We've been asked to bid on a framework tender for benchtop soldering robots, for a utility's meter repair workshops and the training centres they share. Their boards carry the same joint twice, side by side, and one iron takes two strokes. I need a tool that carries two soldering irons, each with its own wire and air feed, so the robot makes both joints in one stroke. Reckon on 200 a year. It's a middle-priced product: it gets scored on price, but also on whether their own technicians can fix it. A dead iron has to come out with hex keys, without disturbing the other one.

It bolts to the robot with four M4 screws on a 30 mm square, plate upright, tips down. The frame can be 300 mm wide at most, though feed parts may stick out lower down, and the lot must stay under 1.5 kg. Tips should reach at least 140 mm below the centre of the screw square. The robot has no spare motor outputs, so everything is set by hand: tips 50 to 180 mm apart, each trimmed 2 mm either way sideways and in height, to 0.1 mm, and leaned 12 degrees either way in the plane of the pair. Once locked, spacing and iron depth must hold 30 N, lean 2 N m and the wire feed 0.5 N m. If the robot goes 2 mm too low, a tip may press with 10 N at most.

The robot gives each iron 24 V, 150 W at 400 kHz through a five-pole M16 plug, with a thermocouple input. Tips are the 6 mm shank kind we stock, run up to 450 °C, and must be earthed. Wire is 0.6 to 1.0 mm; air is up to 8 bar; both come in 3 mm hoses. We have our own mills, lathes, saws, printers and a bending bench, and the usual outside suppliers for castings, mouldings, sheet work, springs, boards, heat treatment and coatings.

# The design

**What the two tips ask of the frame**

In use Y is vertical, with the tips about 156 mm below the rail. Three cases govern:

- 10 N pushing up a tip.
- A sideways knock: 10 N × 0.156 m = 1.6 N m, inside the 2 N m asked of the lean.
- Small errors at the rail, which grow on the way to the tip.

**One rail, two independent heads**

| Choice | Option | Result |
|---|---|---|
| Spacing | Left/right-hand spindle | 65 mm per head at 0.5 mm a turn is 130 turns, and one joint cannot be corrected alone |
| | Plain slides in a slot | 0.05 mm play over a 40 mm slide gives 0.05 × 156/40 = 0.2 mm at the tip |
| | **Ball carriages, separate lock and fine screw** | Quick to move, then 0.1 mm is 72° of knob |
| Cushion | Sprung tip inside the iron | The spring that seats and earths the tip pushes with 28 N, so a 10 N limit would not move it |
| | **Whole iron on a short sprung slide** | Soft, and the tip stays seated |
| Wire feed | Fixed to the frame | A 12° lean moves the tip 156 × sin 12° = 32 mm from the needle |
| | **Carried by the iron** | Follows lean, height and depth |

The base is 260 × 44 × 8 mm. A 239 mm MGN9 rail lies in its groove, and the end blocks key into the same groove, so the 8 mm lock rod runs parallel to the rail. Saddles 40 mm wide give centres of 40 to 200 mm with the fine screws at mid travel.

Aluminium is settled by mass: the base has about 80 cm³ of metal, so steel would add 0.4 kg and break the 1.5 kg limit.

**Locking, then trimming sideways**

An M3 screw grips the lock block on the hardened rod. At μ = 0.15 on two sides, 30 N needs 100 N of screw force. An M3 at 0.5 N m gives 0.5/(0.2 × 0.003) = 830 N.

The fine screw joins lock block to saddle, with ±2.5 mm of travel. A 10 N spring takes up its backlash. A push that beats the spring meets the thrust nut after 0.05 mm plus the thread's backlash.

**Height that gives way**

Each table rides on a short MGN9C guide. A spring pushes it toward the work, and the height knob on a stud is the stop. When the tip lands, the knob simply lifts off its post.

- Spring rate: 70 000 × 0.6⁴/(8 × 5.4³ × 18) = 0.4 N/mm.
- Force: 2 N at the lower stop, 3 N at zero trim, 5 N at the upper stop.
- The moving parts weigh about 0.26 kg, which adds 2.5 N.
- The tip therefore presses with 4.5 to 7.5 N.

Travel is 2.5 mm down and 5 mm up. With the trim at +2 mm, 3 mm of give remains.

**Lean and depth**

The holder turns on a 4 mm pin, with two M3 screws in arc slots at 9 mm radius. Holding 2 N m takes 2/(2 × 0.009) = 111 N of friction per screw, so 740 N of tension; 0.8 N m of tightening gives 1330 N. The slots allow ±15°.

The 10 mm handle slides in two slit phenolic bushes. A slit steel clamp between the holder's walls fixes its depth.

**An iron built round a bought heater and tip**

The 400 kHz supply suits an induction core, which heats the tip's iron jacket without needing contact. Current is 150/24 = 6.25 A, and the connectors carry 7 A.

The 28 N spring pushes stem, heater and tip against a cone in the sleeve's lip, and carries the earth forward. The stem is 6 mm stainless with a 0.5 mm wall. Over 17 mm and 300 K it passes 20 × 8.6×10⁻⁶ × 300/0.017 = 3 W toward the handle; brass would pass about six times that.

A phenolic nut frees the sleeve and tip by hand. A small screw in a slot keeps the heater in meanwhile.

**Aiming wire and air**

A collar swings round the iron, an arm pivots in its fork, and a slit 8 mm ball aims the guide tube. One shoulder screw closes the ball joint. Its jaw is a lever, about 25 mm to the screw against 7.5 mm to the ball, so 250 N at the screw becomes about 850 N on the ball. The shoulder stops further tightening from reaching the jaw.

The air pipe sits 11 mm beside the guide and slides back until its mouth clears the board.

**Materials and processes**

At 200 tools a year a casting die or mould would be spread over a few hundred pieces a year, so the parts are cut from stock. The milled pockets have corners that a round cutter can leave.

| Pieces | Material | Process |
|---|---|---|
| Base, end blocks, saddles, beds, tables, lock blocks | Aluminium 6061-T6 | Milled, anodised |
| Iron holders | Aluminium 6061-T6 | Milled, nickelled |
| Lock rod | Hardened shaft steel | Cut, chamfered |
| Screw brackets, iron clamps, collars | Steel 11SMnPb30 | Milled, nickelled |
| Tube blocks and caps | Steel 11SMnPb30 | Milled, phosphated |
| Feed arms | 42CrMo4, quenched and tempered bar | Milled, nickelled |
| Jaws | 42CrMo4 | Laser-cut, milled, hardened |
| Knobs, thrust nuts, nipples | Brass C360 | Turned; nipples then milled |
| Sleeve nuts, bushes | Phenolic laminate | Turned, milled |
| Handles, stems | Stainless 304 | Turned; stems then slotted |
| Sleeves, balls, ferrules, guide noses, needle nuts | Stainless 303 | Turned; sleeves and balls then milled |
| Guide tubes, air pipes | 304 tube | Cut; air pipes bent |
| Neck rings | Aluminium 6061-T6 | Turned, anodised |
| Springs; terminal boards | Stainless 304; FR4 | Coiled; etched |

Bought: guides, heaters, tips, lead sleeves, cords, plugs, sockets, needles, liners, hose, pins, O-rings and screws.

**Leads and hoses**

Each iron has one 5.5 mm cord that plugs into the handle's end, with a loop of slack for the full spacing. Its coupling takes the pull. Wire and air arrive in separate 3 mm hoses.

**Building and repairing it**

1. Rail and carriages go on the base, then saddles, beds and short guides.
2. Each table is lowered at the foot of its travel, where its pin drops in ahead of the spring. The height knob then draws the pin onto the spring.
3. Lock blocks, end blocks and rod follow. The rod squares the blocks before they are tightened.
4. Holders go on. Irons are finished at the bench, slid in from the front and plugged in. Feed arms come last.

To swap an iron, remove the arm screw, undo the cord coupling, slacken the clamp and two bush screws, and draw it out forward. The other head is untouched.

**Check against the brief**

| Target | Verdict |
|---|---|
| Four M4 on 30 mm square | Met |
| Frame up to 300 mm | Met, 260 mm |
| Under 1.5 kg | Close: about 1.3 kg on estimate, near 1.4 kg with cords and plugs; weigh the first one before release |
| Reach 140 mm | Met; about 150 mm leaned 12° and trimmed up 2 mm |
| 50 to 180 mm apart | Met with the irons parallel, at any fine setting; leaning both 12° inward or outward shifts the range by 65 mm, so not every pairing of lean and distance can be set: 135 mm at most inward, 105 mm at least outward. Open: ask the buyer which pairings the boards need |
| Trim ±2 mm, to 0.1 mm | Met: ±2.5 mm sideways, −2.5/+5 mm in height, 0.5 mm a turn |
| Lean ±12° | Met, ±15° |
| 30 N on spacing and depth | The rod lock holds, but a push one way above the fine spring's 10 N can shift the saddle by 0.05 mm plus the thread's backlash. To cure that, the spring must exceed 30 N at every trim, or the saddle needs its own lock; depth to be tested |
| 2 N m on lean | Met by calculation |
| 0.5 N m on feed | Collar met by calculation, 2 × 0.15 × 830 N × 5 mm = 1.2 N m; arm pivot and ball joint to be tested |
| 10 N at 2 mm overtravel | Met by calculation, 7.5 N at most; test with leads fitted |
| 24 V, 150 W, M16 plug, thermocouple, 6 mm tips | Plug and current met, 6.25 A on 7 A contacts. The probe is type K: ask which type the robot reads. Check that the stocked tips have an iron jacket and a 2.1 mm probe bore |
| 450 °C, earthed tip | To be tested |
| Wire 0.6 to 1.0 mm | Met; needle bore 1.1 mm |
| 8 bar air | Hose rated 10 bar; joints to be tested |
| Iron out with hex keys | Met; the coupling turns by hand |
| 200 a year, middle price | Suits cutting from stock; not costed |

**Weak spots accepted**

- The air pipe pushed fully forward sees 10 N × 54 mm/2.1 mm³ = 255 MPa from a 10 N knock, enough to bend soft tube, so it is ordered hard-drawn.
- Only 0.5 mm of wall remains beside the handle's M9 threads and the arm's M3.
- The handle's wiring space is not sealed.
- The feed arm is slow to mill.

design.py (build123d, millimetres) builds the pieces and their assembly, and ends with product, the parts list, where each made piece names the folder of its shop programs. Its other words: bodies: what moves as one, the first standing still; joins: how the copies of a body hold; joints: a tree, each at 0 in the pose drawn; stops: copies that meet at the end of a range; couples: gears, screws, belts and cables; followers: pushed along until they touch; springs: their two ends; cables: drawn only; order: each copy with the way it comes from, and how far; show: about six seconds of the product at work; stands: false if it is held, hung or bolted down; mounted: what a wall, door or bench holds; part_of: the larger machine; yearly: how many are made in a year; spec: the ratings, loads, sizes and flows of such a product; drives: what moves each axis; tools: tool points with their payload. Part 1 of 2:

FILE: design.py
"""Dual soldering iron end effector: two hand-set irons with solder and air feed on one rail."""
import math
from types import SimpleNamespace

from build123d import *


# ---------------------------------------------------------------- threads and edges
PITCH = {2: 0.4, 2.5: 0.45, 3: 0.5, 4: 0.7}  # ISO metric coarse
CORE = {2: 1.6, 2.5: 2.05, 3: 2.5, 4: 3.3}  # tap drills
CLEAR = {2.5: 2.9, 3: 3.4}  # clearance holes
HEAD = {2.5: 4.5, 3: 5.5}  # ISO 4762 heads
KEY = {2.5: 2, 3: 2.5}
EDGE = 0.4  # broken edges
LEAD_IN = 0.3
SLIP = 0.03  # a reamer so much over size takes stock shaft, tube or dowel
TIGHT = 0.02  # a reamer so much under size grips a dowel
POINT = 0.3  # height of a 118 degree drill point over its diameter

# ---------------------------------------------------------------- MGN9 miniature guide
RAIL_W, RAIL_H, RAIL_PITCH, RAIL_SEAT = 9, 6.5, 20, 3
RAIL_L, SHORT_RAIL_L = 239, 40
RAIL_GROOVE, RAIL_SINK = RAIL_W + 0.05, 1  # each rail lies in a groove that lines it up
GUIDE_H, CARRIAGE_W, CARRIAGE_H, CARRIAGE_TAP = 10, 20, 8, 3
LONG_CARRIAGE = (39.9, 29.9, 16)  # MGN9H: overall, steel body, holes along the rail
SHORT_CARRIAGE = (28.9, 18.9, 10)  # MGN9C
CARRIAGE_ACROSS = 15
CARRIAGE_PILOT = CARRIAGE_W + 0.1  # saddle and table pilot on their carriages

# ---------------------------------------------------------------- frame
BASE_L, BASE_W, BASE_T = 260, 44, 8
ROW = 15  # every hole pattern is 30 across
WINDOW_D, WINDOW_X = 9, (30, 60, 80, 110)
BLOCK_W, BLOCK_L, BLOCK_H, BLOCK_SINK_D, BLOCK_SINK = 10, 66, 16, 8.5, 6
BLOCK_TONGUE = 0.8  # keys into the rail's groove, so that rod and rail run parallel
RAIL_Z = BASE_T - RAIL_SINK
BLOCK_X = (BASE_L - BLOCK_W) / 2
ROD_D, ROD_Y, ROD_Z = 8, 38, 16
ROD_CLEAR = 9


def four(x, y):
    return [(-x, -y), (x, -y), (x, y), (-x, y)]


def pair(x, y):
    return [(-x, y), (x, y)]


def rail_holes(length):
    count = round(length / RAIL_PITCH)
    return [RAIL_PITCH * (k - (count - 1) / 2) for k in range(count)]


WINDOWS = [(x, y) for y in (-ROW, ROW) for x in sorted(s * w for w in WINDOW_X for s in (-1, 1))]
HOST_HOLES = four(ROW, ROW)  # the host robot's M4 on a 30 square
BLOCK_HOLES = four(BLOCK_X, ROW)
RAIL_HOLES = [(x, 0) for x in rail_holes(RAIL_L)]

# ---------------------------------------------------------------- saddle, lock and fine screw (x from the slide's middle)
SLIDE_W = 40
SADDLE_Z, SADDLE_T, SADDLE_LIP, SADDLE_FRONT, SADDLE_REAR = RAIL_Z + GUIDE_H, 5, 1, -20, 28
SADDLE_HOLES = four(LONG_CARRIAGE[2] / 2, CARRIAGE_ACROSS / 2)
SPARE_HOLES = [(0, 23.5), (ROW, 23.5)]
BED_SCREWS, BED_DOWELS = pair(ROW, 13.5), pair(ROW, -14)
TAIL_W, TAIL_REAR, TAIL_BOTTOM = 8, 49, 10
TAIL_X = TAIL_W - SLIDE_W / 2
CORNER_RELIEF = 3.2  # lets the bracket into the corner
TAIL_CREST = [(TAIL_REAR, 15), (39.5, 24), (33.5, SADDLE_Z + SADDLE_T)]
BRACKET_T, BRACKET_TOP, BRACKET_R = 3, 29, 3.5
BRACKET_SCREWS = [(ROD_Y - 7, 13.5), (ROD_Y + 7, 13.5)]
POST_W, POST_T, POST_FOOT, POST_TOP = 8, 2.5, 22, 43
POST_EYE = 4.2  # the height stud passes without touching
FINE_Y, FINE_Z, FINE_TRAVEL = 45.5, 24.5, 2.5
LOCK_X, LOCK_T, LOCK_FRONT, LOCK_SIDE, LOCK_BORE, STUD_BORE = 5, 7.5, 31, 18.5, 8.2, 3.5
FINE_KNOB_D, FINE_KNOB_L, FINE_KNOB_TAP, FINE_STUD_L = 14, 7.5, 4.8, 33
FINE_HUB_D, FINE_HUB_L = 6, 0.4  # the spring draws this small face onto the lock block, so that the knob turns with 0.02 N m
FINE_KNOB_X = LOCK_X + LOCK_T
THRUST_D, THRUST_L, END_FLOAT = 4.6, 3, 0.05  # a round nut inside the spring takes a push that overcomes it
THRUST_X = LOCK_X - END_FLOAT - THRUST_L
KNURL_DEPTH, KNURL_PITCH = 0.3, 1

# ---------------------------------------------------------------- bed and table (y from the holder's pivot)
PLATE_REAR, PLATE_SHOULDER, PLATE_NOSE, NOSE_W, PLATE_R, SHOULDER_R = 18, -32, -57, 20, 2, 10
BED_Y, BED_Z, BED_T, BED_FLOOR = 3, SADDLE_Z + SADDLE_T, 9, 4
CHANNEL_W, CHANNEL_FRONT, CHANNEL_FLOOR, POCKET_R = 23, -22.5, BED_FLOOR + RAIL_SINK, 3.5
BED_SINK_D, BED_SINK, SMALL_SINK_D, SMALL_SINK = 5.8, 2.5, 5, 3
SHORT_RAIL_Y = 1
SHORT_RAIL_HOLES = [(0, SHORT_RAIL_Y + y) for y in rail_holes(SHORT_RAIL_L)]
PIVOT_Y, TOP_Z, TABLE_T = 0.5, 42, 10.7
TABLE_Z = TOP_Z - TABLE_T
CEILING_Z = BED_Z + BED_FLOOR + GUIDE_H
HEIGHT_DOWN, HEIGHT_UP = 2.5, 5
PIN_D = 4  # the holder's pivot
SPRING_PIN_D, SPRING_PIN_Y, SPRING_PIN_L, SPRING_PIN_IN = 3, -46.5, 12, 5
# The cushion spring sits in a nest with two flat ends. With the table at its lowest, the pin drops in just ahead of it; the height knob then draws the pin onto it
NEST_W, NEST_L, NEST_DEPTH, NEST_RELIEF = 6.4, 22.5, 6.1, 3.2
NEST_FRONT = PIVOT_Y + SPRING_PIN_Y + SPRING_PIN_D / 2 - HEIGHT_DOWN
NEST_REAR, NEST_FLOOR = NEST_FRONT + NEST_L, BED_T - NEST_DEPTH
PIN_WAY_W, PIN_WAY_DEPTH = 4, 1  # the pin reaches under the spring, so that it bears square
PIN_WAY_FRONT, PIN_WAY_L = NEST_FRONT - SPRING_PIN_D, HEIGHT_DOWN + HEIGHT_UP + PIN_WAY_W
POCKET_FRONT = SHORT_RAIL_Y - SHORT_RAIL_L / 2 - HEIGHT_UP - PIVOT_Y
TABLE_SCREWS, TABLE_SINK_D, TABLE_SINK = four(CARRIAGE_ACROSS / 2, SHORT_CARRIAGE[2] / 2), 5.8, 3.5
TABLE_TAPS = [*pair(ROW, 3), *pair(13.5, -2), (0, -12), (0, PLATE_SHOULDER), *pair(ROW, PLATE_SHOULDER), *pair(6, -53)]
ACCESS_HOLES = [(x, y - PIVOT_Y) for x, y in BED_SCREWS]
HEIGHT_X, HEIGHT_Z, HEIGHT_STUD_L, HEIGHT_STUD_IN = TAIL_X + POST_W / 2, 39, 25, 5
HEIGHT_KNOB_D, HEIGHT_KNOB_L, HEIGHT_KNOB_NECK = 8, 12, (2, 3.1, 6.8)
DRAG_RING, DRAG_SEAT_D, DRAG_SEAT_L = (2.5, 1), 4.5, 1.3  # an O-ring on the stud keeps the knob set while it is off the post

# springs: wire, outside, fitted length, free length, active coils
FINE_SPRING = (0.7, 6.2, LOCK_X - TAIL_X - BRACKET_T, 23, 11)  # 10 N between bracket and lock block: takes up backlash and end play
CUSHION_SPRING = (0.6, 6, NEST_L - HEIGHT_DOWN, 27.5, 18)  # 3 N
EARTH_SPRING = (1, 7, 9.5, 13, 5)  # 28 N on the tip's seat
CUSHION_Z = BED_Z + NEST_FLOOR + CUSHION_SPRING[1] / 2 + 0.05

# ---------------------------------------------------------------- iron holder
HOLDER_W, HOLDER_L, HOLDER_WALL, HOLDER_FOOT, AXIS_H = 25, 21, 5, 3.5, 18
HOLDER_GAP = HOLDER_L - 2 * HOLDER_WALL
BOSS_D, BOSS_H, BOSS_BLEND, GUIDE_PIN_D, GUIDE_PIN_L = 6, 16, 4.5, 3, 20
BUSH_D, BUSH_PRESS, BUSH_BORE = 18, 0.06, 10.1
BUSH_SLIT, BUSH_Y = 1.5, (HOLDER_L - HOLDER_WALL) / 2  # a set screw closes each bush on the handle
TILT_R, TILT = 9, 15  # arc slots between the walls
CLAMP_D, CLAMP_L, CLAMP_SLIT = 13, HOLDER_GAP - 0.1, 3.5
EAR_W, EAR_L, EAR_TOP, EAR_BLEND, CLAMP_SCREW_H = 10, 6, 16.5, 3.5, 9
CLAMP_SCREW_Y = (EAR_L - CLAMP_L) / 2

# ---------------------------------------------------------------- iron (stations from the tip's point)
TIP_END_D, TIP_NECK_D, TIP_OUT, TIP_LIP = 2, 4, 9, 1
TIP_D, TIP_L, TIP_SOLID, TIP_BORE, TIP_CONE_D, TIP_LEAD = 5.95, 42, 12, 2.1, 5.6, 1.2  # its cone centres it in the sleeve's lip; the bore takes the probe
NOSE_D, NOSE_L, NOSE_HOLE = 7.8, 11.5, 4.2
NOSE_BORE, NOSE_SEAT_D, NOSE_LAND = 6 + SLIP, 5.8, 0.55  # reamed to the tip's shank, down to a drilled cone
SLEEVE_D, SLEEVE_L, SLEEVE_BORE, SLEEVE_FLANGE_D, SLEEVE_FLANGE = 12, 64, 10.4, 13.6, 1
VENT_W, VENT_L, VENT_AT, VENTS_ROUND = 1.5, 7, (42.5, 51.5), 4
NUT_S, NUT_D, NUT_L, NUT_LIP, NUT_HOLE, NUT_CHAMFER = 71.5, 20, 8.5, 1.5, 12.2, 1.5
NUT_THREAD, NUT_PITCH, NUT_RELIEF = 15, 1, 2  # M15 x 1
FLUTES, FLUTE_D, FLUTE_DEPTH = 24, 2, 0.6
NIPPLE_S, PILOT_L, PILOT_D, NIPPLE_THREAD_L = 69, 5, 10.35, 5.5
NECK_D, NECK_L = 9.97, 11
SPIGOT_D, SPIGOT_PITCH, SPIGOT_L, SPIGOT_END_D, SPIGOT_END_L = 9, 0.5, 20, 7.7, 8.5  # M9 x 0.5
NIPPLE_AF = 13  # spanner flats under the nut: the handle is drawn up to 2 N m with threadlocker
NIPPLE_L = PILOT_L + NIPPLE_THREAD_L + NECK_L + SPIGOT_L
NIPPLE_BORE, CHAMBER_D, CHAMBER_L, BOARD_SLOT_W, BOARD_SLOT = 5, 7.3, 20.5, 1.2, 8
RING_S, RING_D, RING_L, RING_BORE = NIPPLE_S + NIPPLE_L - SPIGOT_L, 11, 2.5, 9.1
HANDLE_S, HANDLE_D, HANDLE_L, HANDLE_BORE, HANDLE_SEAT = RING_S + RING_L, 10, 90.5, 8, 8.5
HANDLE_THREAD_L, HANDLE_EDGE = SPIGOT_L - SPIGOT_END_L - RING_L + 1, 0.15
TAP_RUN_OUT = 1.5
# The coil heats the tip's iron jacket by induction, so no heat has to cross their gap; the probe reads the copper just behind the point
HEATER_S, HEATER_D, HEATER_L, HEATER_BORE, HEATER_TAIL, PROBE_D = 23, 9.6, 22, 6.1, 6, 2
EARTH_SPRING_S = NIPPLE_S + CHAMBER_L - EARTH_SPRING[2]
STEM_D, STEM_BORE, STEM_HEAD_D, STEM_HEAD_L = 6, 5, 7.2, 12
STEM_S = HEATER_S + HEATER_L
STEM_L = EARTH_SPRING_S - STEM_S
# A screw in the nipple runs in a slot of the stem: it keys the heater, and keeps it in while the tip is changed
KEEPER_S, KEEPER_D, KEEPER_L, KEEPER_SEAT, KEEPER_SINK_D = NIPPLE_S + PILOT_L + NIPPLE_THREAD_L / 2, 2, 3, 5.25, 4.2
STEM_SLOT_W, STEM_FLOAT, STEM_GROWTH = 2.5, 0.8, 0.5  # the stem's travel forward with the sleeve off, and back when hot
BOARD_S, BOARD_W, BOARD_L, BOARD_T = NIPPLE_S + NIPPLE_L - BOARD_SLOT, 7.6, 66, 1  # soldered into the nipple on both faces; the socket steadies its far end
LANE_X, POWER_PAD_Y, SENSOR_PAD_Y, SOCKET_PAD_L = 2, 52, 57.5, 4
LEAD_D, SENSOR_LEAD_D, LEAD_WAVE = 1.6, 0.7, 1.2  # the leads lie in two waves on the board, 1.5 of slack
LEAD_SLEEVE_S, LEAD_SLEEVE_L, LEAD_SLEEVE_D, LEAD_SLEEVE_BORE = STEM_S + HEATER_TAIL, 45, 4, 3.5  # from the heater, through the whole stem and into the handle
BOOT_S, BOOT_D, BOOT_END_D, BOOT_L, BOOT_RIBS, COUPLING_L = HANDLE_S + HANDLE_L, 10.6, 8, 24, 10, 5
# The cord plugs into the handle, so that a finished iron slides through its holder; the coupling's thread takes the cord's pull
COUPLING_IN, COUPLING_TAP, COUPLING_BORE = 5, 6, 7
IRON_SOCKET_S, IRON_SOCKET_D, IRON_SOCKET_L, INSERT_D, INSERT_IN, INSERT_KEY = BOARD_S + BOARD_L, 7.7, 8.5, 5.8, 5, 1
HEATER_VOLTS, HEATER_WATTS = 24, 150  # at 400 kHz
CORD_D, HOSE_D = 5.5, 3
DEPTH_RING, DEPTH_RING_AHEAD = (9.5, 1.5), 8  # an O-ring stretched on the handle

# ---------------------------------------------------------------- feed arm (x along it from the pivot, y toward the jaw)
COLLAR_D, COLLAR_W, COLLAR_BORE, COLLAR_BLEND, COLLAR_SLIT = 14, 7, 10, 1.5, 1.1
LUG_H, LUG_X, SPARE_X, PINCH_X, FORK_ROOT, FORK_W = 10, 27, 21, -10.3, 15, 4.05
ARM_W, ARM_T, ARM_PITCH, ARM_HOLES, ARM_HOLE_D = 6.6, 4, 5.7, 9, 3.5
ARM_HOLE_X = [ARM_PITCH * (k - ARM_HOLES // 2) for k in range(ARM_HOLES)]
SHANK_X, RING_X, RING_Y, EYE_T = 26.5, 43, -0.5, 3.3
EYE_BACK = RING_Y - EYE_T
EYE_D, EYE_BLEND, BALL_X, BALL_D, BALL_L, BALL_SLIT = 14, 3, 49.5, 8, 7, 0.5  # the width of the eyes, which bear the clamp's moment
BALL_HINGE = 0.8  # the slit runs on past the bore, so that the ball can close on the tube
SEAT_D, SEAT_HOLE, EYE_FLARE, JAW_FLARE, FLARE_ANGLE = 7, 6.5, 9, 8.6, 60
SEAT_GAP = math.sqrt(BALL_D**2 - SEAT_D**2) / 2  # from the ball's centre to eye and jaw
BALL_Y = RING_Y + SEAT_GAP
JAW_Y, JAW_T, JAW_W, JAW_HEEL, JAW_TOE, JAW_SCREW_X, JAW_HOLE = BALL_Y + SEAT_GAP, 3, 6.6, 27.5, 57.5, 32, 4.2
# The jaw screw is run home onto its shoulder, which locks it and takes any further torque. Jaw and arm have then sprung by JAW_DRAW: 250 N at the screw, 850 N on the ball, 500 MPa at most
SHOULDER_D, SHOULDER_L, SHOULDER_HEAD_D, SHOULDER_THREAD_L, JAW_DRAW = 4, 5, 6, 4, 0.6
SHANK_Y = JAW_Y + JAW_T - JAW_DRAW - SHOULDER_L
HORN_L, HORN_GAP = 1.8, ARM_T + 0.2  # two horns straddle the hook
HOOK_LIP, HOOK_IN, HOOK_OUT, HOOK_TOP = 56, 58.5, 61.8, 9

# ---------------------------------------------------------------- solder guide and air pipe (stations from the hose)
TUBE_D, TUBE_WALL, FERRULE_D, FERRULE_BORE, WIRE_FERRULE_L, AIR_FERRULE_L = 3, 0.5, 4, 3.1, 8, 5
GUIDE_S, GUIDE_L = 5, 59
LINER_D, LINER_BORE, NOSE_WAY = 1.8, 1.4, 1.9  # the liner draws out at the front, once the needle is off
HOSE_TAP, HOSE_DRILL = 3.5, 4.3  # the PTFE wire hose screws into M3
BARB_L, BARB_CONE, BARB_D, BARB_ROOT, BARB_NOSE, BARB_BORE = 6, 2, 2.6, 2.3, 2, 1.5  # for 3 x 2 air hose
HOSE_END_D, HOSE_END_L = 3.2, 9  # the air hose where the barb swells it
BARB_Z = -AIR_FERRULE_L / 2  # its shoulder, from the pipe's end
TWIN_S, TWIN_L, TWIN_T, TWIN_PITCH, TWIN_SLIT = 50, 11, 7, 11, 0.8
TWIN_END, TWIN_SINK_D, TWIN_SINK = 3, 5.8, 1
HEX_AF, HEX_L, STUB_L, SOCKET_L = 6, 4, 5.5, 3
HEX_S = GUIDE_S + GUIDE_L - SOCKET_L
CAP_S, CAP_L, CAP_TAP, CAP_DEPTH, CAP_HOLE = HEX_S + HEX_L + 0.3, 10, 6.5, 8.5, 2.5
NEEDLE_S, NEEDLE_L, NEEDLE_D, NEEDLE_BORE, HUB_D, HUB_OUT = HEX_S + HEX_L + STUB_L, 25.5, 1.5, 1.1, 2.4, 3  # for wire to 1.0; a wider needle takes 1.2
AIR_S, AIR_STRAIGHT, AIR_BEND, AIR_R, AIR_MOUTH = 40, 55.5, 14, 12, 9.5

# ---------------------------------------------------------------- how the two heads are set
SETTINGS = {
    "left": dict(x=-75, tilt=0, tip=156.5, collar=84.5, swing=180, arm=45.5, aim=-5.5, roll=-30, guide=20.5),
    "right": dict(x=57, tilt=-1, tip=158, collar=86.8, swing=0, arm=67, aim=21, roll=-30, guide=34),
}
PLUG_D, PLUG_L = 18.5, 46
PLUG_AT = {"left": (-155, 200), "right": (65, 200)}

UP = (Align.CENTER, Align.CENTER, Align.MIN)
DOWN = (Align.CENTER, Align.CENTER, Align.MAX)


def half_section(points):
    """Half the section of a round piece, from (diameter, z) corners."""
    with BuildSketch(Plane.XZ) as section:
        Polygon(*[(d / 2, z) for d, z in points], align=None)
    return section.sketch


def drill_point(d, depth):
    """A blind hole that runs down from z = 0 and ends in a 118 degree point."""
    with BuildPart() as hole:
        revolve(half_section([(0, 0), (0, -depth - POINT * d), (d, -depth), (d, 0)]), Axis.Z)
    return hole.part


def near(vertices, *points):
    return [min(vertices, key=lambda v: math.dist((v.X, v.Y), p)) for p in points]


def plate_outline(y=0):
    """The tapered outline that bed and table share."""
    half = [(SLIDE_W / 2, PLATE_REAR + y), (SLIDE_W / 2, PLATE_SHOULDER + y), (NOSE_W / 2, PLATE_NOSE + y)]
    with BuildSketch() as outline:
        Polygon(*half[::-1], *[(-u, v) for u, v in half], align=None)
        rows = outline.vertices().group_by(Axis.Y)
        fillet(rows[1], SHOULDER_R)
        rows = outline.vertices().group_by(Axis.Y)
        fillet(rows[0] + rows[-1], PLATE_R)
    return outline.sketch


def open_pocket(width, front):
    """A pocket that runs out at the rear of bed or table."""
    with BuildSketch() as pocket:
        with Locations((0, front)):
            RectangleRounded(width, 3 * PLATE_REAR, POCKET_R, align=(Align.CENTER, Align.MIN))
    return pocket.sketch


# ================================================================ frame
def make_base_plate():
    with BuildPart() as plate:
        with BuildSketch():
            RectangleRounded(BASE_L, BASE_W, 1)
        extrude(amount=BASE_T)
        chamfer(plate.edges().group_by(Axis.Z)[-1], EDGE)
        with Locations((0, 0, RAIL_Z)):
            Box(BASE_L, RAIL_GROOVE, RAIL_SINK, align=UP, mode=Mode.SUBTRACT)
        for places, d in ((WINDOWS, WINDOW_D), (HOST_HOLES, 4), (BLOCK_HOLES + RAIL_HOLES, 3)):
            with Locations(*places):
                Hole(d / 2)
    return plate.part


def make_end_block():
    with BuildPart() as block:
        with BuildSketch():
            with Locations((0, (BLOCK_L - BASE_W) / 2)):
                RectangleRounded(BLOCK_W, BLOCK_L, 1)
        extrude(amount=BLOCK_H)
        chamfer(block.edges().group_by(Axis.Z)[-1], LEAD_IN)
        with Locations((0, -ROW, BLOCK_H), (0, ROW, BLOCK_H)):
            CounterBoreHole(CLEAR[3] / 2, BLOCK_SINK_D / 2, BLOCK_SINK)
        Box(BLOCK_W, RAIL_W, BLOCK_TONGUE, align=DOWN)
        for side in (-1, 1):
            with Locations(Plane((side * BLOCK_W / 2, ROD_Y, ROD_Z - BASE_T), z_dir=(side, 0, 0))):
                CounterSinkHole((ROD_D + SLIP) / 2, (ROD_D + SLIP) / 2 + LEAD_IN, counter_sink_angle=90)
        with Locations((0, ROD_Y, BLOCK_H)):
            Cylinder(3 / 2, BLOCK_H / 2, align=DOWN, mode=Mode.SUBTRACT)  # M3 set screw
    return block.part


def make_lock_rod():
    with BuildPart() as rod:
        Cylinder(ROD_D / 2, BASE_L, align=UP)
        chamfer(rod.edges().filter_by(GeomType.CIRCLE), 0.5)
    return rod.part


# ================================================================ slide
def tail_profile():
    top = SADDLE_Z + SADDLE_T
    corners = [(SADDLE_REAR, TAIL_BOTTOM), (TAIL_REAR, TAIL_BOTTOM), *TAIL_CREST, (SADDLE_REAR, top)]
    return [(y, z - SADDLE_Z) for y, z in corners]


def make_saddle():
    with BuildPart() as saddle:
        with BuildSketch(Plane.XY.offset(-SADDLE_LIP)):
            with Locations((0, SADDLE_FRONT)):
                Rectangle(SLIDE_W, SADDLE_REAR - SADDLE_FRONT, align=(Align.CENTER, Align.MIN))
        extrude(amount=SADDLE_LIP + SADDLE_T)
        Box(SLIDE_W, CARRIAGE_PILOT, SADDLE_LIP, align=DOWN, mode=Mode.SUBTRACT)
        with BuildSketch(Plane.YZ.offset(-SLIDE_W / 2)):
            Polygon(*tail_profile(), align=None)
        extrude(amount=TAIL_W)
        with Locations((TAIL_X + CORNER_RELIEF / 2, SADDLE_REAR)):
            Hole(CORNER_RELIEF / 2)
        for places, d in ((SADDLE_HOLES + SHORT_RAIL_HOLES, CLEAR[3]), (BED_SCREWS, 2.5), (BED_DOWELS, 3 - TIGHT), (SPARE_HOLES, 3)):
            with Locations(*places):
                Hole(d / 2)
        for places, d in (([(ROD_Y, ROD_Z)], ROD_CLEAR), (BRACKET_SCREWS, 3)):
            with Locations(Plane.YZ.offset(TAIL_X)):
                with Locations(*[(y, z - SADDLE_Z) for y, z in places]):
                    Hole(d / 2)
    return saddle.part


def make_screw_bracket():
    """Nut of the fine screw and eye of the height stud. Its origin is on the rod's axis, x across the plate."""
    with BuildPart() as bracket:
        with BuildSketch(Plane.YZ) as plate:
            back = SADDLE_REAR + POST_T
            corners = [(SADDLE_REAR, TAIL_BOTTOM), (TAIL_REAR, TAIL_BOTTOM), (TAIL_REAR, BRACKET_TOP), (back, BRACKET_TOP), (back, POST_TOP), (SADDLE_REAR, POST_TOP)]
            corners = [(y - ROD_Y, z - ROD_Z) for y, z in corners]
            Polygon(*corners, align=None)
            fillet(near(plate.vertices(), corners[2], corners[3]), BRACKET_R)
            Circle(ROD_CLEAR / 2, mode=Mode.SUBTRACT)
            with Locations(*[(y - ROD_Y, z - ROD_Z) for y, z in BRACKET_SCREWS]):
                Circle(CLEAR[3] / 2, mode=Mode.SUBTRACT)
            with Locations((FINE_Y - ROD_Y, FINE_Z - ROD_Z)):
                Circle(3 / 2, mode=Mode.SUBTRACT)
        extrude(amount=BRACKET_T)
        with Locations((0, SADDLE_REAR - ROD_Y, POST_FOOT - ROD_Z)):
            Box(POST_W, POST_T, POST_TOP - POST_FOOT, align=(Align.MIN,) * 3)
        with Locations(Plane((POST_W / 2, 0, HEIGHT_Z - ROD_Z), z_dir=(0, 1, 0))):
            Hole(POST_EYE / 2)
    return bracket.part


def make_lock_block():
    """Its origin is on the rod's axis."""
    with BuildPart() as block:
        with BuildSketch(Plane.YZ):
            with Locations((LOCK_FRONT - ROD_Y, TAIL_BOTTOM - ROD_Z)):
                RectangleRounded(LOCK_SIDE, LOCK_SIDE, 0.5, align=(Align.MIN, Align.MIN))
            with Locations((FINE_Y - ROD_Y, FINE_Z - ROD_Z)):
                Circle(STUD_BORE / 2, mode=Mode.SUBTRACT)
        extrude(amount=LOCK_T)
        for x, side in ((0, -1), (LOCK_T, 1)):
            with Locations(Plane((x, 0, 0), z_dir=(side, 0, 0))):
                CounterSinkHole(LOCK_BORE / 2, LOCK_BORE / 2 + LEAD_IN, counter_sink_angle=90)
        with Locations(Plane((LOCK_T / 2, 0, 0), z_dir=(0, 1, 0))):
            Cylinder(3 / 2, LOCK_SIDE, align=UP, mode=Mode.SUBTRACT)  # M3 lock screw
    return block.part


def knurl(d):
    """The grooves of a straight knurl on that diameter."""
    with BuildSketch() as grooves:
        with PolarLocations(d / 2, round(math.pi * d / KNURL_PITCH)):
            Rectangle(KNURL_DEPTH * math.sqrt(2), KNURL_DEPTH * math.sqrt(2), rotation=45)
    return grooves.sketch


FINE_KNOB_DRILL = FINE_KNOB_TAP + 1.3


def make_fine_knob():
    with BuildPart() as knob:
        with Locations((0, 0, FINE_HUB_L)):
            Cylinder(FINE_KNOB_D / 2, FINE_KNOB_L - FINE_HUB_L, align=UP)
        chamfer(knob.edges().filter_by(GeomType.CIRCLE), 0.5)
        Cylinder(FINE_HUB_D / 2, FINE_HUB_L, align=UP)
        extrude(knurl(FINE_KNOB_D), FINE_KNOB_L, mode=Mode.SUBTRACT)
        Cylinder(3 / 2, FINE_KNOB_TAP, align=UP, mode=Mode.SUBTRACT)
        add(drill_point(CORE[3], FINE_KNOB_DRILL), rotation=(180, 0, 0), mode=Mode.SUBTRACT)
    return knob.part


def make_thrust_nut():
    return tube(THRUST_D, 3, THRUST_L)


def make_height_knob():
    start, end, neck = HEIGHT_KNOB_NECK
    with BuildPart() as knob:
        Cylinder(HEIGHT_KNOB_D / 2, HEIGHT_KNOB_L, align=UP)
        chamfer(knob.edges().filter_by(GeomType.CIRCLE), 0.5)
        revolve(half_section([(neck, start), (HEIGHT_KNOB_D, start), (HEIGHT_KNOB_D, end), (neck, end)]), Axis.Z, mode=Mode.SUBTRACT)
        extrude(knurl(HEIGHT_KNOB_D).moved(Pos(Z=end)), HEIGHT_KNOB_L, mode=Mode.SUBTRACT)
        Hole(3 / 2)
        Cylinder(DRAG_SEAT_D / 2, DRAG_SEAT_L, align=UP, mode=Mode.SUBTRACT)
    return knob.part


def spring_nest():
    """A cross slot at each end leaves the spring a flat seat."""
    with BuildSketch() as nest:
        with Locations((0, NEST_FRONT + NEST_L / 2)):
            Rectangle(NEST_W, NEST_L)
            with GridLocations(0, NEST_L - NEST_RELIEF, 1, 2):
                SlotCenterToCenter(NEST_W, NEST_RELIEF)
    return nest.sketch


def pin_way():
    with BuildSketch() as way:
        with Locations((0, PIN_WAY_FRONT + PIN_WAY_L / 2)):
            SlotOverall(PIN_WAY_L, PIN_WAY_W, rotation=90)
    return way.sketch


def make_slide_bed():
    with BuildPart() as bed:
        extrude(plate_outline(BED_Y), BED_T)
        chamfer(bed.edges().group_by(Axis.Z)[-1], EDGE)
        for pocket, floor in ((open_pocket(CHANNEL_W, CHANNEL_FRONT), CHANNEL_FLOOR), (open_pocket(RAIL_GROOVE, CHANNEL_FRONT), BED_FLOOR), (spring_nest(), NEST_FLOOR), (pin_way(), NEST_FLOOR - PIN_WAY_DEPTH)):
            extrude(pocket.moved(Pos(Z=floor)), BED_T, mode=Mode.SUBTRACT)
        with Locations(*[(x, y, CHANNEL_FLOOR) for x, y in SADDLE_HOLES]):
            CounterBoreHole(CLEAR[3] / 2, BED_SINK_D / 2, BED_SINK)
        with Locations(*[(x, y, BED_T) for x, y in BED_SCREWS]):
            CounterBoreHole(CLEAR[2.5] / 2, SMALL_SINK_D / 2, SMALL_SINK)
        for places, d in ((SHORT_RAIL_HOLES, 3), (BED_DOWELS, 3 + SLIP)):
            with Locations(*places):
                Hole(d / 2)
    return bed.part


SPRING_PIN_DRILL, HEIGHT_STUD_DRILL = SPRING_PIN_IN + 1.5, HEIGHT_STUD_IN + 2


def make_slide_table():
    with BuildPart() as table:
        extrude(plate_outline(), TABLE_T)
        chamfer(table.edges().group_by(Axis.Z)[-1], EDGE)
        extrude(open_pocket(CARRIAGE_PILOT, POCKET_FRONT), CEILING_Z - TABLE_Z, mode=Mode.SUBTRACT)
        with Locations(*pair(TILT_R, 0)):
            Cylinder(CLEAR[3] / 2, CEILING_Z - TABLE_Z, align=UP, mode=Mode.SUBTRACT)  # room for the tap beside the pocket's wall
        with Locations(*[(x, y, TABLE_T) for x, y in TABLE_SCREWS]):
            CounterBoreHole(CLEAR[3] / 2, TABLE_SINK_D / 2, TABLE_SINK)
        for places, d in ((TABLE_TAPS, 4), (ACCESS_HOLES, SMALL_SINK_D), (pair(TILT_R, 0), 3), ([(0, 0)], PIN_D - TIGHT)):
            with Locations(*places):
                Hole(d / 2)
        with Locations(Plane((0, SPRING_PIN_Y, 0), z_dir=(0, 0, -1))):
            Cylinder((SPRING_PIN_D - TIGHT) / 2, SPRING_PIN_IN + 0.5, align=DOWN, mode=Mode.SUBTRACT)
            add(drill_point(SPRING_PIN_D - 0.2, SPRING_PIN_DRILL), mode=Mode.SUBTRACT)
        with Locations(Plane((HEIGHT_X, PLATE_REAR, HEIGHT_Z - TABLE_Z), z_dir=(0, 1, 0))):
            Cylinder(3 / 2, HEIGHT_STUD_IN + 0.8, align=DOWN, mode=Mode.SUBTRACT)
            add(drill_point(CORE[3], HEIGHT_STUD_DRILL), mode=Mode.SUBTRACT)
    return table.part


def coil(wire, outside, fitted, *_):
    with BuildPart() as spring:
        Cylinder(outside / 2, fitted, align=UP)
        Hole(outside / 2 - wire)
    return spring.part


def make_fine_spring():
    return coil(*FINE_SPRING)


def make_cushion_spring():
    return coil(*CUSHION_SPRING)


def make_earth_spring():
    return coil(*EARTH_SPRING)


# ================================================================ holder
SLOT_SWING = TILT - math.degrees((CLEAR[3] - 3) / 2 / TILT_R)  # the screws meet the slots' ends at TILT


def make_iron_holder():
    with BuildPart() as holder:
        with BuildSketch(Plane.XZ) as wall:
            Rectangle(HOLDER_W, AXIS_H, align=(Align.CENTER, Align.MIN))
            with Locations((0, AXIS_H)):
                Circle(HOLDER_W / 2)
                Rectangle(BOSS_D, BOSS_H, align=(Align.CENTER, Align.MIN))
            with Locations((0, AXIS_H + BOSS_H)):
                Circle(BOSS_D / 2)
            fillet(near(wall.vertices(), *pair(BOSS_D / 2, AXIS_H + HOLDER_W / 2)), BOSS_BLEND)
            with Locations((0, AXIS_H + BOSS_H)):
                Circle((GUIDE_PIN_D - TIGHT) / 2, mode=Mode.SUBTRACT)
        extrude(amount=HOLDER_L / 2, both=True)
        for side in (-1, 1):
            with Locations(Plane((0, side * HOLDER_L / 2, AXIS_H), z_dir=(0, side, 0))):
                CounterSinkHole(BUSH_D / 2, BUSH_D / 2 + LEAD_IN, counter_sink_angle=90)
            with Locations(Plane((0, side * BUSH_Y, AXIS_H), z_dir=(-1, 0, 0))):
                Cylinder(3 / 2, HOLDER_W, align=UP, mode=Mode.SUBTRACT)
        with Locations((0, 0, HOLDER_FOOT)):
            Box(2 * HOLDER_W, HOLDER_GAP, 3 * AXIS_H, align=UP, mode=Mode.SUBTRACT)
        with BuildSketch():
            Circle((PIN_D + SLIP) / 2)
            for middle in (0, 180):
                SlotArc(Edge.make_circle(TILT_R, start_angle=middle - SLOT_SWING, end_angle=middle + SLOT_SWING), CLEAR[3])
        extrude(amount=HOLDER_FOOT, mode=Mode.SUBTRACT)
    return holder.part


def make_holder_bush():
    with BuildPart() as bush:
        Cylinder((BUSH_D + BUSH_PRESS) / 2, HOLDER_WALL, align=UP)
        Hole(BUSH_BORE / 2)
        chamfer(bush.edges().filter_by(GeomType.CIRCLE), LEAD_IN)
        Box(BUSH_SLIT, BUSH_D, HOLDER_WALL, align=(Align.CENTER, Align.MIN, Align.MIN), mode=Mode.SUBTRACT)
    return bush.part


def make_iron_clamp():
    """Its origin is on the iron's axis, midway between the holder's walls."""
    with BuildPart() as clamp:
        with BuildSketch(Plane.XZ.offset(CLAMP_L / 2)) as ears:
            Circle(CLAMP_D / 2)
            Rectangle(EAR_W, EAR_TOP, align=(Align.CENTER, Align.MIN))
            fillet(near(ears.vertices(), *pair(EAR_W / 2, EAR_W / 2)), EAR_BLEND)
            fillet(ears.vertices().group_by(Axis.Y)[-1], 1.5)
        extrude(amount=-EAR_L)
        with BuildSketch(Plane.XZ.offset(CLAMP_L / 2 - EAR_L)):
            Circle(CLAMP_D / 2)
        extrude(amount=EAR_L - CLAMP_L)
        for side in (-1, 1):
            with Locations(Plane((0, side * CLAMP_L / 2, 0), z_dir=(0, side, 0))):
                CounterSinkHole((HANDLE_D + SLIP) / 2, (HANDLE_D + SLIP) / 2 + LEAD_IN, counter_sink_angle=90)
        Box(CLAMP_SLIT, CLAMP_L, EAR_TOP, align=UP, mode=Mode.SUBTRACT)
        for side, d in ((-1, CLEAR[3]), (1, 3)):
            with Locations(Plane((0, CLAMP_SCREW_Y, CLAMP_SCREW_H), z_dir=(side, 0, 0))):
                Cylinder(d / 2, EAR_W, align=UP, mode=Mode.SUBTRACT)
    return clamp.part


# ================================================================ iron
def seat_cone(d):
    """Where the cone in the sleeve's lip has that diameter, from the sleeve's front."""
    return TIP_LIP + POINT * (d - NOSE_HOLE)


STEM_PROFILE = [(STEM_D, 0), (STEM_D, STEM_L - STEM_HEAD_L), (STEM_HEAD_D, STEM_L - STEM_HEAD_L), (STEM_HEAD_D, STEM_L - LEAD_IN), (STEM_HEAD_D - 2 * LEAD_IN, STEM_L)]
STEM_SLOT_Z, STEM_SLOT_L = KEEPER_S - STEM_S + (STEM_FLOAT - STEM_GROWTH) / 2, KEEPER_D + STEM_FLOAT + STEM_GROWTH


def make_heater_stem():
    """A thin wall that keeps the heat from the handle and passes the spring's push to the heater. Its head slides in the nipple."""
    with BuildPart() as stem:
        revolve(half_section([*STEM_PROFILE, (STEM_BORE, STEM_L), (STEM_BORE, 0)]), Axis.Z)
        with BuildSketch(Plane.XZ):
            with Locations((0, STEM_SLOT_Z)):
                SlotOverall(STEM_SLOT_L, STEM_SLOT_W, rotation=90)
        extrude(amount=STEM_HEAD_D, mode=Mode.SUBTRACT)
    return stem.part


SLEEVE_END = SLEEVE_L + SLEEVE_FLANGE
SLEEVE_PROFILE = [(NOSE_D - 1, 0), (NOSE_D, 0.5), (NOSE_D, NOSE_L), (SLEEVE_D - 1, NOSE_L), (SLEEVE_D, NOSE_L + 0.5), (SLEEVE_D, SLEEVE_L), (SLEEVE_FLANGE_D, SLEEVE_L), (SLEEVE_FLANGE_D, SLEEVE_END)]
SLEEVE_STEPS = [(SLEEVE_BORE, NOSE_L + 1.5), (NOSE_BORE, seat_cone(NOSE_SEAT_D) + NOSE_LAND), (NOSE_HOLE, 0)]  # each bore and its floor


def make_heater_sleeve():
    with BuildPart() as sleeve:
        revolve(half_section([(0, 0), *SLEEVE_PROFILE, (0, SLEEVE_END)]), Axis.Z)
        for d, floor in SLEEVE_STEPS:
            with Locations((0, 0, floor)):
                Cylinder(d / 2, SLEEVE_END, align=UP, mode=Mode.SUBTRACT)
        with Locations((0, 0, NOSE_L)):
            add(drill_point(NOSE_SEAT_D, NOSE_L - seat_cone(NOSE_SEAT_D)), mode=Mode.SUBTRACT)
        for k in range(VENTS_ROUND // 2):
            with BuildSketch(Plane.XZ.rotated((0, 0, 360 * k / VENTS_ROUND))):
                with Locations(*[(0, z) for z in VENT_AT]):
                    SlotOverall(VENT_L, VENT_W, rotation=90)
            extrude(amount=SLEEVE_D, both=True, mode=Mode.SUBTRACT)
    return sleeve.part


NUT_PROFILE = [(NUT_D - 2 * NUT_CHAMFER, 0), (NUT_D, NUT_CHAMFER), (NUT_D, NUT_L - 0.5), (NUT_D - 1, NUT_L)]
FLUTE_R = NUT_D / 2 - FLUTE_DEPTH + FLUTE_D / 2
RELIEF_D = NUT_THREAD + 0.2


def make_sleeve_nut():
    with BuildPart() as nut:
        inside = [(NUT_THREAD, NUT_L), (NUT_THREAD, NUT_LIP + NUT_RELIEF), (RELIEF_D, NUT_LIP + NUT_RELIEF), (RELIEF_D, NUT_LIP), (NUT_HOLE, NUT_LIP), (NUT_HOLE, 0)]
        revolve(half_section(NUT_PROFILE + inside), Axis.Z)
        with PolarLocations(FLUTE_R, FLUTES):
            Hole(FLUTE_D / 2)
    return nut.part


NECK_Z, THREAD_END = PILOT_L + NIPPLE_THREAD_L, NIPPLE_L - SPIGOT_END_L
NIPPLE_FRONT = [(PILOT_D - 0.8, 0), (PILOT_D, 0.4), (PILOT_D, PILOT_L), (NUT_THREAD - 1.2, PILOT_L), (NUT_THREAD, PILOT_L + 0.6), (NUT_THREAD, NECK_Z - 0.6)]
NIPPLE_REAR = [(NUT_THREAD - 1.2, NECK_Z), (NECK_D, NECK_Z), (NECK_D, NECK_Z + NECK_L), (SPIGOT_D, NECK_Z + NECK_L),
               (SPIGOT_D, THREAD_END - 0.65), (SPIGOT_END_D, THREAD_END), (SPIGOT_END_D, NIPPLE_L)]


def make_nipple():
    with BuildPart() as nipple:
        inside = [(NIPPLE_BORE, NIPPLE_L), (NIPPLE_BORE, CHAMBER_L), (CHAMBER_D, CHAMBER_L), (CHAMBER_D, 0)]
        revolve(half_section(NIPPLE_FRONT + NIPPLE_REAR + inside), Axis.Z)
        with Locations((0, 0, NIPPLE_L)):
            Box(NUT_THREAD, BOARD_SLOT_W, BOARD_SLOT, align=DOWN, mode=Mode.SUBTRACT)
        Box(2 * NUT_THREAD, NIPPLE_AF, NIPPLE_L, align=UP, mode=Mode.INTERSECT)
        with Locations(Plane((0, -NIPPLE_AF / 2, KEEPER_S - NIPPLE_S), z_dir=(0, -1, 0))):
            Cylinder(KEEPER_SINK_D / 2, NIPPLE_AF / 2 - KEEPER_SEAT, align=DOWN, mode=Mode.SUBTRACT)
            Cylinder(KEEPER_D / 2, NIPPLE_AF / 2, align=DOWN, mode=Mode.SUBTRACT)
    return nipple.part


def tube(outside, bore, length):
    with BuildPart() as piece:
        Cylinder(outside / 2, length, align=UP)
        Hole(bore / 2)
    return piece.part


def make_neck_ring():
    return tube(RING_D, RING_BORE, RING_L)


def make_handle_tube():
    with BuildPart() as handle:
        Cylinder(HANDLE_D / 2, HANDLE_L, align=UP)
        chamfer(handle.edges().group_by(Axis.Z)[-1], HANDLE_EDGE)
        Hole(HANDLE_BORE / 2)
        for end, tapped in ((Plane.XY, HANDLE_THREAD_L), (Plane((0, 0, HANDLE_L), z_dir=(0, 0, -1)), COUPLING_TAP)):
            with Locations(end):
                Cylinder(SPIGOT_D / 2, tapped, align=UP, mode=Mode.SUBTRACT)
                Cylinder(HANDLE_SEAT / 2, tapped + TAP_RUN_OUT, align=UP, mode=Mode.SUBTRACT)
    return handle.part


def make_terminal_board():
    with BuildPart() as board:
        Box(BOARD_W, BOARD_L, BOARD_T, align=(Align.CENTER, Align.MIN, Align.MIN))
    return board.part


# ================================================================ feed arm
def make_arm_collar():
    """Its origin is on the iron's axis, which runs along y."""
    with BuildPart() as collar:
        with BuildSketch(Plane.XZ) as side:
            Circle(COLLAR_D / 2)
            Rectangle(3 * LUG_X, LUG_H)
            fillet([v for v in side.vertices() if abs(v.X) < COLLAR_D], COLLAR_BLEND)
        extrude(amount=COLLAR_W / 2, both=True)
        with BuildSketch():
            with Locations(((LUG_X + PINCH_X) / 2, 0)):
                SlotCenterToCenter(LUG_X - PINCH_X, COLLAR_W)
        extrude(amount=COLLAR_D, both=True, mode=Mode.INTERSECT)
        with Locations(Plane.XZ):
            Hole(COLLAR_BORE / 2)
        with Locations((FORK_ROOT, 0, 0)):
            Box(LUG_X, COLLAR_W, FORK_W, align=(Align.MIN, Align.CENTER, Align.CENTER), mode=Mode.SUBTRACT)
        Box(LUG_X, COLLAR_W, COLLAR_SLIT, align=(Align.MAX, Align.CENTER, Align.CENTER), mode=Mode.SUBTRACT)
        with Locations((PINCH_X, 0, LUG_H / 2), (LUG_X, 0, LUG_H / 2)):
            Cylinder(CLEAR[3] / 2, LUG_H / 2, align=DOWN, mode=Mode.SUBTRACT)
            Hole(3 / 2)
        with Locations((SPARE_X, 0)):
            Hole(4 / 2)
    return collar.part


def arm_outline():
    """Perforated strip, shank, eye and hook, seen along the pivot."""
    half, lip = ARM_W / 2, JAW_Y + JAW_T
    with BuildSketch() as outline:
        corners = [(ARM_HOLE_X[0], -half), (HOOK_OUT, EYE_BACK), (HOOK_OUT, HOOK_TOP), (HOOK_LIP, HOOK_TOP), (HOOK_LIP, lip), (HOOK_IN, lip), (HOOK_IN, RING_Y), (RING_X, RING_Y),
                   (RING_X - 2, SHANK_Y), (SHANK_X, SHANK_Y), (SHANK_X - 2.5, half), (ARM_HOLE_X[0], half)]
        Polygon(corners[0], (JAW_SCREW_X + 3, -half), (RING_X - 2, EYE_BACK), *corners[1:], align=None)
        for k, radius in ((1, 7), (2, 3), (3, 1.2), (5, HOOK_IN - JAW_TOE), (6, 3), (7, 2), (9, 2), (10, 2)):
            fillet(near(outline.vertices(), corners[k]), radius)
        with Locations((ARM_HOLE_X[0], 0)):
            Circle(half)
    return outline.sketch


def eye_profile(start, end, width):
    """A strip that swells into the ball's eye, seen along the guide tube."""
    with BuildSketch() as profile:
        with Locations((start, 0)):
            Rectangle(end - start, width, align=(Align.MIN, Align.CENTER))
        with Locations((BALL_X, 0)):
            Circle(EYE_D / 2)
        fillet([v for v in profile.vertices() if abs(v.X - BALL_X) < EYE_D / 2 and abs(v.Y) > 1], EYE_BLEND)
    return profile.sketch


def make_feed_arm():
    with BuildPart() as arm:
        extrude(arm_outline(), EYE_D, both=True)
        extrude(Plane.XZ.offset(-JAW_Y) * eye_profile(-BALL_X, 2 * BALL_X, ARM_T), EYE_D, mode=Mode.INTERSECT)
        extrude(arm_outline(), ARM_T / 2, both=True)
        for side in (-1, 1):
            with Locations(*[Plane((x, 0, side * ARM_T / 2), z_dir=(0, 0, side)) for x in ARM_HOLE_X]):
                CounterSinkHole(ARM_HOLE_D / 2, ARM_HOLE_D / 2 + LEAD_IN, counter_sink_angle=90)
        with Locations(Plane((BALL_X, EYE_BACK, 0), z_dir=(0, -1, 0))):
            CounterSinkHole(SEAT_HOLE / 2, EYE_FLARE / 2, ARM_W, counter_sink_angle=FLARE_ANGLE)
        with Locations((BALL_X, BALL_Y, 0)):
            Sphere(BALL_D / 2, mode=Mode.SUBTRACT)
        with Locations(Plane((JAW_SCREW_X, 0, 0), z_dir=(0, 1, 0))):
            Hole(3 / 2)
    return arm.part


def jaw_outline():
    heel, toe = JAW_HEEL - BALL_X, JAW_TOE - BALL_X
    with BuildSketch() as outline:
        Circle(EYE_D / 2)
        with Locations((heel, 0)):
            Rectangle(toe + HORN_L - heel, JAW_W, align=(Align.MIN, Align.CENTER))
        fillet([v for v in outline.vertices() if abs(v.X) < EYE_D / 2 and abs(v.Y) > 1], EYE_BLEND)
        fillet(outline.vertices().group_by(Axis.X)[0], 3)
        with Locations((toe, 0)):
            Rectangle(2 * HORN_L, HORN_GAP, align=(Align.MIN, Align.CENTER), mode=Mode.SUBTRACT)
    return outline.sketch


def make_ball_jaw():
    """Its origin is in the seat, on the face toward the ball."""
    with BuildPart() as jaw:
        extrude(jaw_outline(), JAW_T)
        with Locations((0, 0, JAW_T)):
            CounterSinkHole(SEAT_HOLE / 2, JAW_FLARE / 2, counter_sink_angle=FLARE_ANGLE)
        with Locations((0, 0, -SEAT_GAP)):
            Sphere(BALL_D / 2, mode=Mode.SUBTRACT)
        with Locations((JAW_SCREW_X - BALL_X, 0)):
            Hole(JAW_HOLE / 2)
    return jaw.part


def make_clamp_ball():
    with BuildPart() as ball:
        Sphere(BALL_D / 2)
        Box(BALL_D, BALL_D, BALL_L, mode=Mode.INTERSECT)
        Hole((TUBE_D + SLIP) / 2)
        with Locations((BALL_D / 2 - BALL_HINGE, 0)):
            Box(BALL_D, BALL_SLIT, BALL_D, align=(Align.MAX, Align.CENTER, Align.CENTER), mode=Mode.SUBTRACT)
    return ball.part


def make_guide_tube():
    return tube(TUBE_D, TUBE_D - 2 * TUBE_WALL, GUIDE_L)

def make_wire_ferrule():
    """A socket for the hose, one for the guide tube, and between them a web that keeps the liner in."""
    with BuildPart() as ferrule:
        Cylinder(FERRULE_D / 2, WIRE_FERRULE_L, align=UP)
        Hole(LINER_BORE / 2)
        Cylinder(HOSE_D / 2, HOSE_TAP, align=UP, mode=Mode.SUBTRACT)
        add(drill_point(CORE[3], HOSE_DRILL), rotation=(180, 0, 0), mode=Mode.SUBTRACT)
        with Locations((0, 0, GUIDE_S)):
            Cylinder(FERRULE_BORE / 2, WIRE_FERRULE_L, align=UP, mode=Mode.SUBTRACT)
    return ferrule.part


BARB_PROFILE = [(BARB_NOSE, -BARB_L), (BARB_D, BARB_CONE - BARB_L), (BARB_ROOT, BARB_CONE - BARB_L), (BARB_ROOT, 0)]


def make_air_ferrule():
    """A socket for the pipe and a barb for the hose."""
    inside = [(FERRULE_BORE, AIR_FERRULE_L), (FERRULE_BORE, AIR_FERRULE_L / 2), (BARB_BORE, AIR_FERRULE_L / 2), (BARB_BORE, -BARB_L)]
    with BuildPart() as ferrule:
        revolve(half_section([*BARB_PROFILE, (FERRULE_D, 0), (FERRULE_D, AIR_FERRULE_L), *inside]), Axis.Z)
    return ferrule.part


STUB_PROFILE = [(3, HEX_L), (3, HEX_L + 1.1), (4, HEX_L + 1.1), (4, HEX_L + STUB_L - 0.4), (3.2, HEX_L + STUB_L)]  # M4 with its relief


def make_guide_nose():
    with BuildPart() as nose:
        with BuildSketch():
            RegularPolygon(HEX_AF / 2, 6, major_radius=False)
        extrude(amount=HEX_L)
        revolve(half_section([(0, HEX_L), *STUB_PROFILE, (0, HEX_L + STUB_L)]), Axis.Z)
        Hole(NOSE_WAY / 2)
        Cylinder(FERRULE_BORE / 2, SOCKET_L, align=UP, mode=Mode.SUBTRACT)
    return nose.part


def make_needle_nut():
    with BuildPart() as nut:
        with BuildSketch():
            RegularPolygon(HEX_AF / 2, 6, major_radius=False)
        extrude(amount=CAP_L)
        for d, depth in ((4, CAP_TAP), (CORE[4], CAP_DEPTH), (CAP_HOLE, CAP_L)):
            Cylinder(d / 2, depth, align=UP, mode=Mode.SUBTRACT)
    return nut.part


def clamp_half():
    """Its origin is midway between the two tubes, which run along y."""
    with BuildPart() as half:
        with Locations((0, 0, TWIN_T / 2)):
            Box(TWIN_PITCH + 2 * TWIN_END, TWIN_L, (TWIN_T - TWIN_SLIT) / 2, align=DOWN)
        fillet(half.edges().filter_by(Axis.Y).group_by(Axis.Z)[-1], TWIN_END)
        with GridLocations(TWIN_PITCH, 0, 2, 1):
            Cylinder(TUBE_D / 2, TWIN_L, rotation=(90, 0, 0), mode=Mode.SUBTRACT)
    return half.part


def make_tube_block():
    with BuildPart() as block:
        add(clamp_half())
        Hole(3 / 2)
    return block.part


def make_tube_cap():
    with BuildPart() as cap:
        add(clamp_half())
        with Locations((0, 0, TWIN_T / 2)):
            CounterBoreHole(CLEAR[3] / 2, TWIN_SINK_D / 2, TWIN_SINK)
    return cap.part


def air_path():
    bend = math.radians(AIR_BEND)
    corner, mouth = AIR_STRAIGHT + AIR_R * math.tan(bend / 2), AIR_MOUTH + AIR_R * math.tan(bend / 2)
    with BuildLine(Plane.XZ) as line:
        FilletPolyline((0, 0), (0, corner), (-mouth * math.sin(bend), corner + mouth * math.cos(bend)), radius=AIR_R)
    return Wire(line.line.edges())


def make_air_pipe():
    with BuildPart() as pipe:
        with BuildSketch():
            Circle(TUBE_D / 2)
            Circle(TUBE_D / 2 - TUBE_WALL, mode=Mode.SUBTRACT)
        sweep(path=air_path())
    return pipe.part


# ================================================================ bought parts
def rail_section(play=0.0):
    with BuildSketch(Plane.YZ) as section:
        Rectangle(RAIL_W + 2 * play, RAIL_H + 4 * play, align=(Align.CENTER, Align.MIN))
        with Locations(*pair(RAIL_W / 2, RAIL_H - 2)):
            Circle(0.8 - play, mode=Mode.SUBTRACT)  # raceways
    return section.sketch


def make_rail(length):
    with BuildPart() as rail:
        extrude(rail_section(), length / 2, both=True)
        with Locations(*[(x, 0, RAIL_H) for x in rail_holes(length)]):
            CounterBoreHole(3.5 / 2, 6 / 2, RAIL_H - RAIL_SEAT)
    return rail.part


def make_carriage(overall, body, holes):
    """Its origin is on the rail's underside."""
    with BuildPart() as carriage:
        with Locations((0, 0, GUIDE_H - CARRIAGE_H)):
            Box(body, CARRIAGE_W, CARRIAGE_H, align=UP)
            Box(overall, CARRIAGE_W - 0.6, CARRIAGE_H - 0.3, align=UP)  # return caps and wipers
        extrude(rail_section(0.02), overall, both=True, mode=Mode.SUBTRACT)
        with Locations(*[(x, y, GUIDE_H) for x, y in four(holes / 2, CARRIAGE_ACROSS / 2)]):
            Hole(3 / 2, CARRIAGE_TAP + 0.5)
    return carriage.part


def make_cap_screw(d, length):
    with BuildPart() as screw:
        Cylinder(HEAD[d] / 2, d, align=UP)
        chamfer(screw.edges().group_by(Axis.Z)[-1], d / 10)
        Cylinder(d / 2, length, align=DOWN)
        chamfer(screw.edges().group_by(Axis.Z)[0], 0.12 * d)
        with BuildSketch(Plane.XY.offset(d)):
            RegularPolygon(KEY[d] / 2, 6, major_radius=False)
        extrude(amount=-0.55 * d, mode=Mode.SUBTRACT)
    return screw.part


def make_button_screw(length):
    """ISO 7380 M3."""
    with BuildPart() as screw:
        with BuildSketch(Plane.XZ):
            with BuildLine():
                Polyline((1.15, 1.65), (0, 1.65), (0, -length), (1.14, -length), (1.5, 0.36 - length), (1.5, 0), (2.85, 0), (2.85, 0.25))
                RadiusArc((2.85, 0.25), (1.15, 1.65), -3)
            make_face()
        revolve(axis=Axis.Z)
        with BuildSketch(Plane.XY.offset(1.65)):
            RegularPolygon(1, 6, major_radius=False)
        extrude(amount=-1.1, mode=Mode.SUBTRACT)
    return screw.part


def make_stud(length, key=0.0):
    with BuildPart() as stud:
        Cylinder(3 / 2, length, align=DOWN)
        chamfer(stud.edges().group_by(Axis.Z)[0], 0.36)
        if key:
            with BuildSketch():
                RegularPolygon(key / 2, 6, major_radius=False)
            extrude(amount=-1.2, mode=Mode.SUBTRACT)
    return stud.part


def make_pan_screw(length):
    """ISO 7045 M2."""
    with BuildPart() as screw:
        revolve(half_section([(0, 1.6), (0, -length), (1.5, -length), (2, 0.24 - length), (2, 0), (4, 0), (4, 0.7), (2.4, 1.6)]), Axis.Z)
        with BuildSketch(Plane.XY.offset(1.6)):
            Rectangle(2, 0.5)
            Rectangle(0.5, 2)
        extrude(amount=-0.9, mode=Mode.SUBTRACT)
    return screw.part


def make_shoulder_screw():
    end = -SHOULDER_L - SHOULDER_THREAD_L
    with BuildPart() as screw:
        Cylinder(SHOULDER_HEAD_D / 2, 3, align=UP)
        chamfer(screw.edges().group_by(Axis.Z)[-1], LEAD_IN)
        Cylinder(SHOULDER_D / 2, SHOULDER_L, align=DOWN)
        Cylinder(3 / 2, -end, align=DOWN)
        chamfer(screw.edges().group_by(Axis.Z)[0], 0.36)
        with BuildSketch(Plane.XY.offset(3)):
            RegularPolygon(1, 6, major_radius=False)
        extrude(amount=-1.6, mode=Mode.SUBTRACT)
    return screw.part


def make_dowel(d, length):
    with BuildPart() as dowel:
        Cylinder(d / 2, length, align=UP)
        chamfer(dowel.edges().filter_by(GeomType.CIRCLE), d / 10)
    return dowel.part


def make_o_ring(bore, cord):
    with BuildPart() as ring:
        Torus((bore + cord) / 2, cord / 2)
    return ring.part


def make_tip():
    rim = TIP_OUT + seat_cone(TIP_CONE_D)
    outside = [(TIP_END_D - 0.6, 0), (TIP_END_D, 0.3), (TIP_NECK_D, TIP_OUT), (TIP_NECK_D, TIP_OUT + seat_cone(TIP_NECK_D)), (TIP_CONE_D, rim), (TIP_D, rim + TIP_LEAD), (TIP_D, TIP_L - LEAD_IN), (TIP_D - 2 * LEAD_IN, TIP_L)]
    with BuildPart() as tip:
        revolve(half_section([(0, 0), *outside, (0, TIP_L)]), Axis.Z)
        with Locations((0, 0, TIP_L)):
            CounterSinkHole(TIP_BORE / 2, TIP_BORE / 2 + LEAD_IN, TIP_L - TIP_SOLID, counter_sink_angle=90)
    return tip.part


def make_heater():
    """The coil in its can, the tail that is crimped in the stem, and the probe. Its origin is at the can's mouth."""
    floor = TIP_L - HEATER_S
    with BuildPart() as heater:
        Cylinder(HEATER_D / 2, HEATER_L, align=UP)
        Cylinder(HEATER_BORE / 2, floor, align=UP, mode=Mode.SUBTRACT)
        chamfer(heater.edges().group_by(Axis.Z)[0], LEAD_IN)
        with Locations((0, 0, HEATER_L)):
            Cylinder(STEM_BORE / 2, HEATER_TAIL, align=UP)
        with Locations((0, 0, floor)):
            Cylinder(PROBE_D / 2, TIP_L - TIP_SOLID, align=DOWN)
    return heater.part


def make_iron_socket():
    """Its origin is on the board's rear edge, which its tails straddle."""
    with BuildPart() as socket:
        Cylinder(IRON_SOCKET_D / 2, IRON_SOCKET_L, align=UP)
        with Locations((0, 0, IRON_SOCKET_L)):
            Cylinder((INSERT_D + 0.1) / 2, INSERT_IN + 0.2, align=DOWN, mode=Mode.SUBTRACT)
            with Locations((INSERT_D / 2, 0)):
                Box(INSERT_KEY, INSERT_KEY, INSERT_IN + 0.2, align=DOWN)
        with GridLocations(LANE_X, BOARD_T + 0.4, 3, 2):
            Box(1, 0.4, SOCKET_PAD_L, align=DOWN)
    return socket.part


def make_cord_coupling():
    """It turns on the boot's neck and screws into the handle."""
    outside = [(SPIGOT_D - 0.6, -COUPLING_IN), (SPIGOT_D, LEAD_IN - COUPLING_IN), (SPIGOT_D, 0), (BOOT_D, 0), (BOOT_D, COUPLING_L - LEAD_IN), (BOOT_D - 2 * LEAD_IN, COUPLING_L)]
    with BuildPart() as coupling:
        revolve(half_section(outside + [(COUPLING_BORE, COUPLING_L), (COUPLING_BORE, -COUPLING_IN)]), Axis.Z)
    return coupling.part
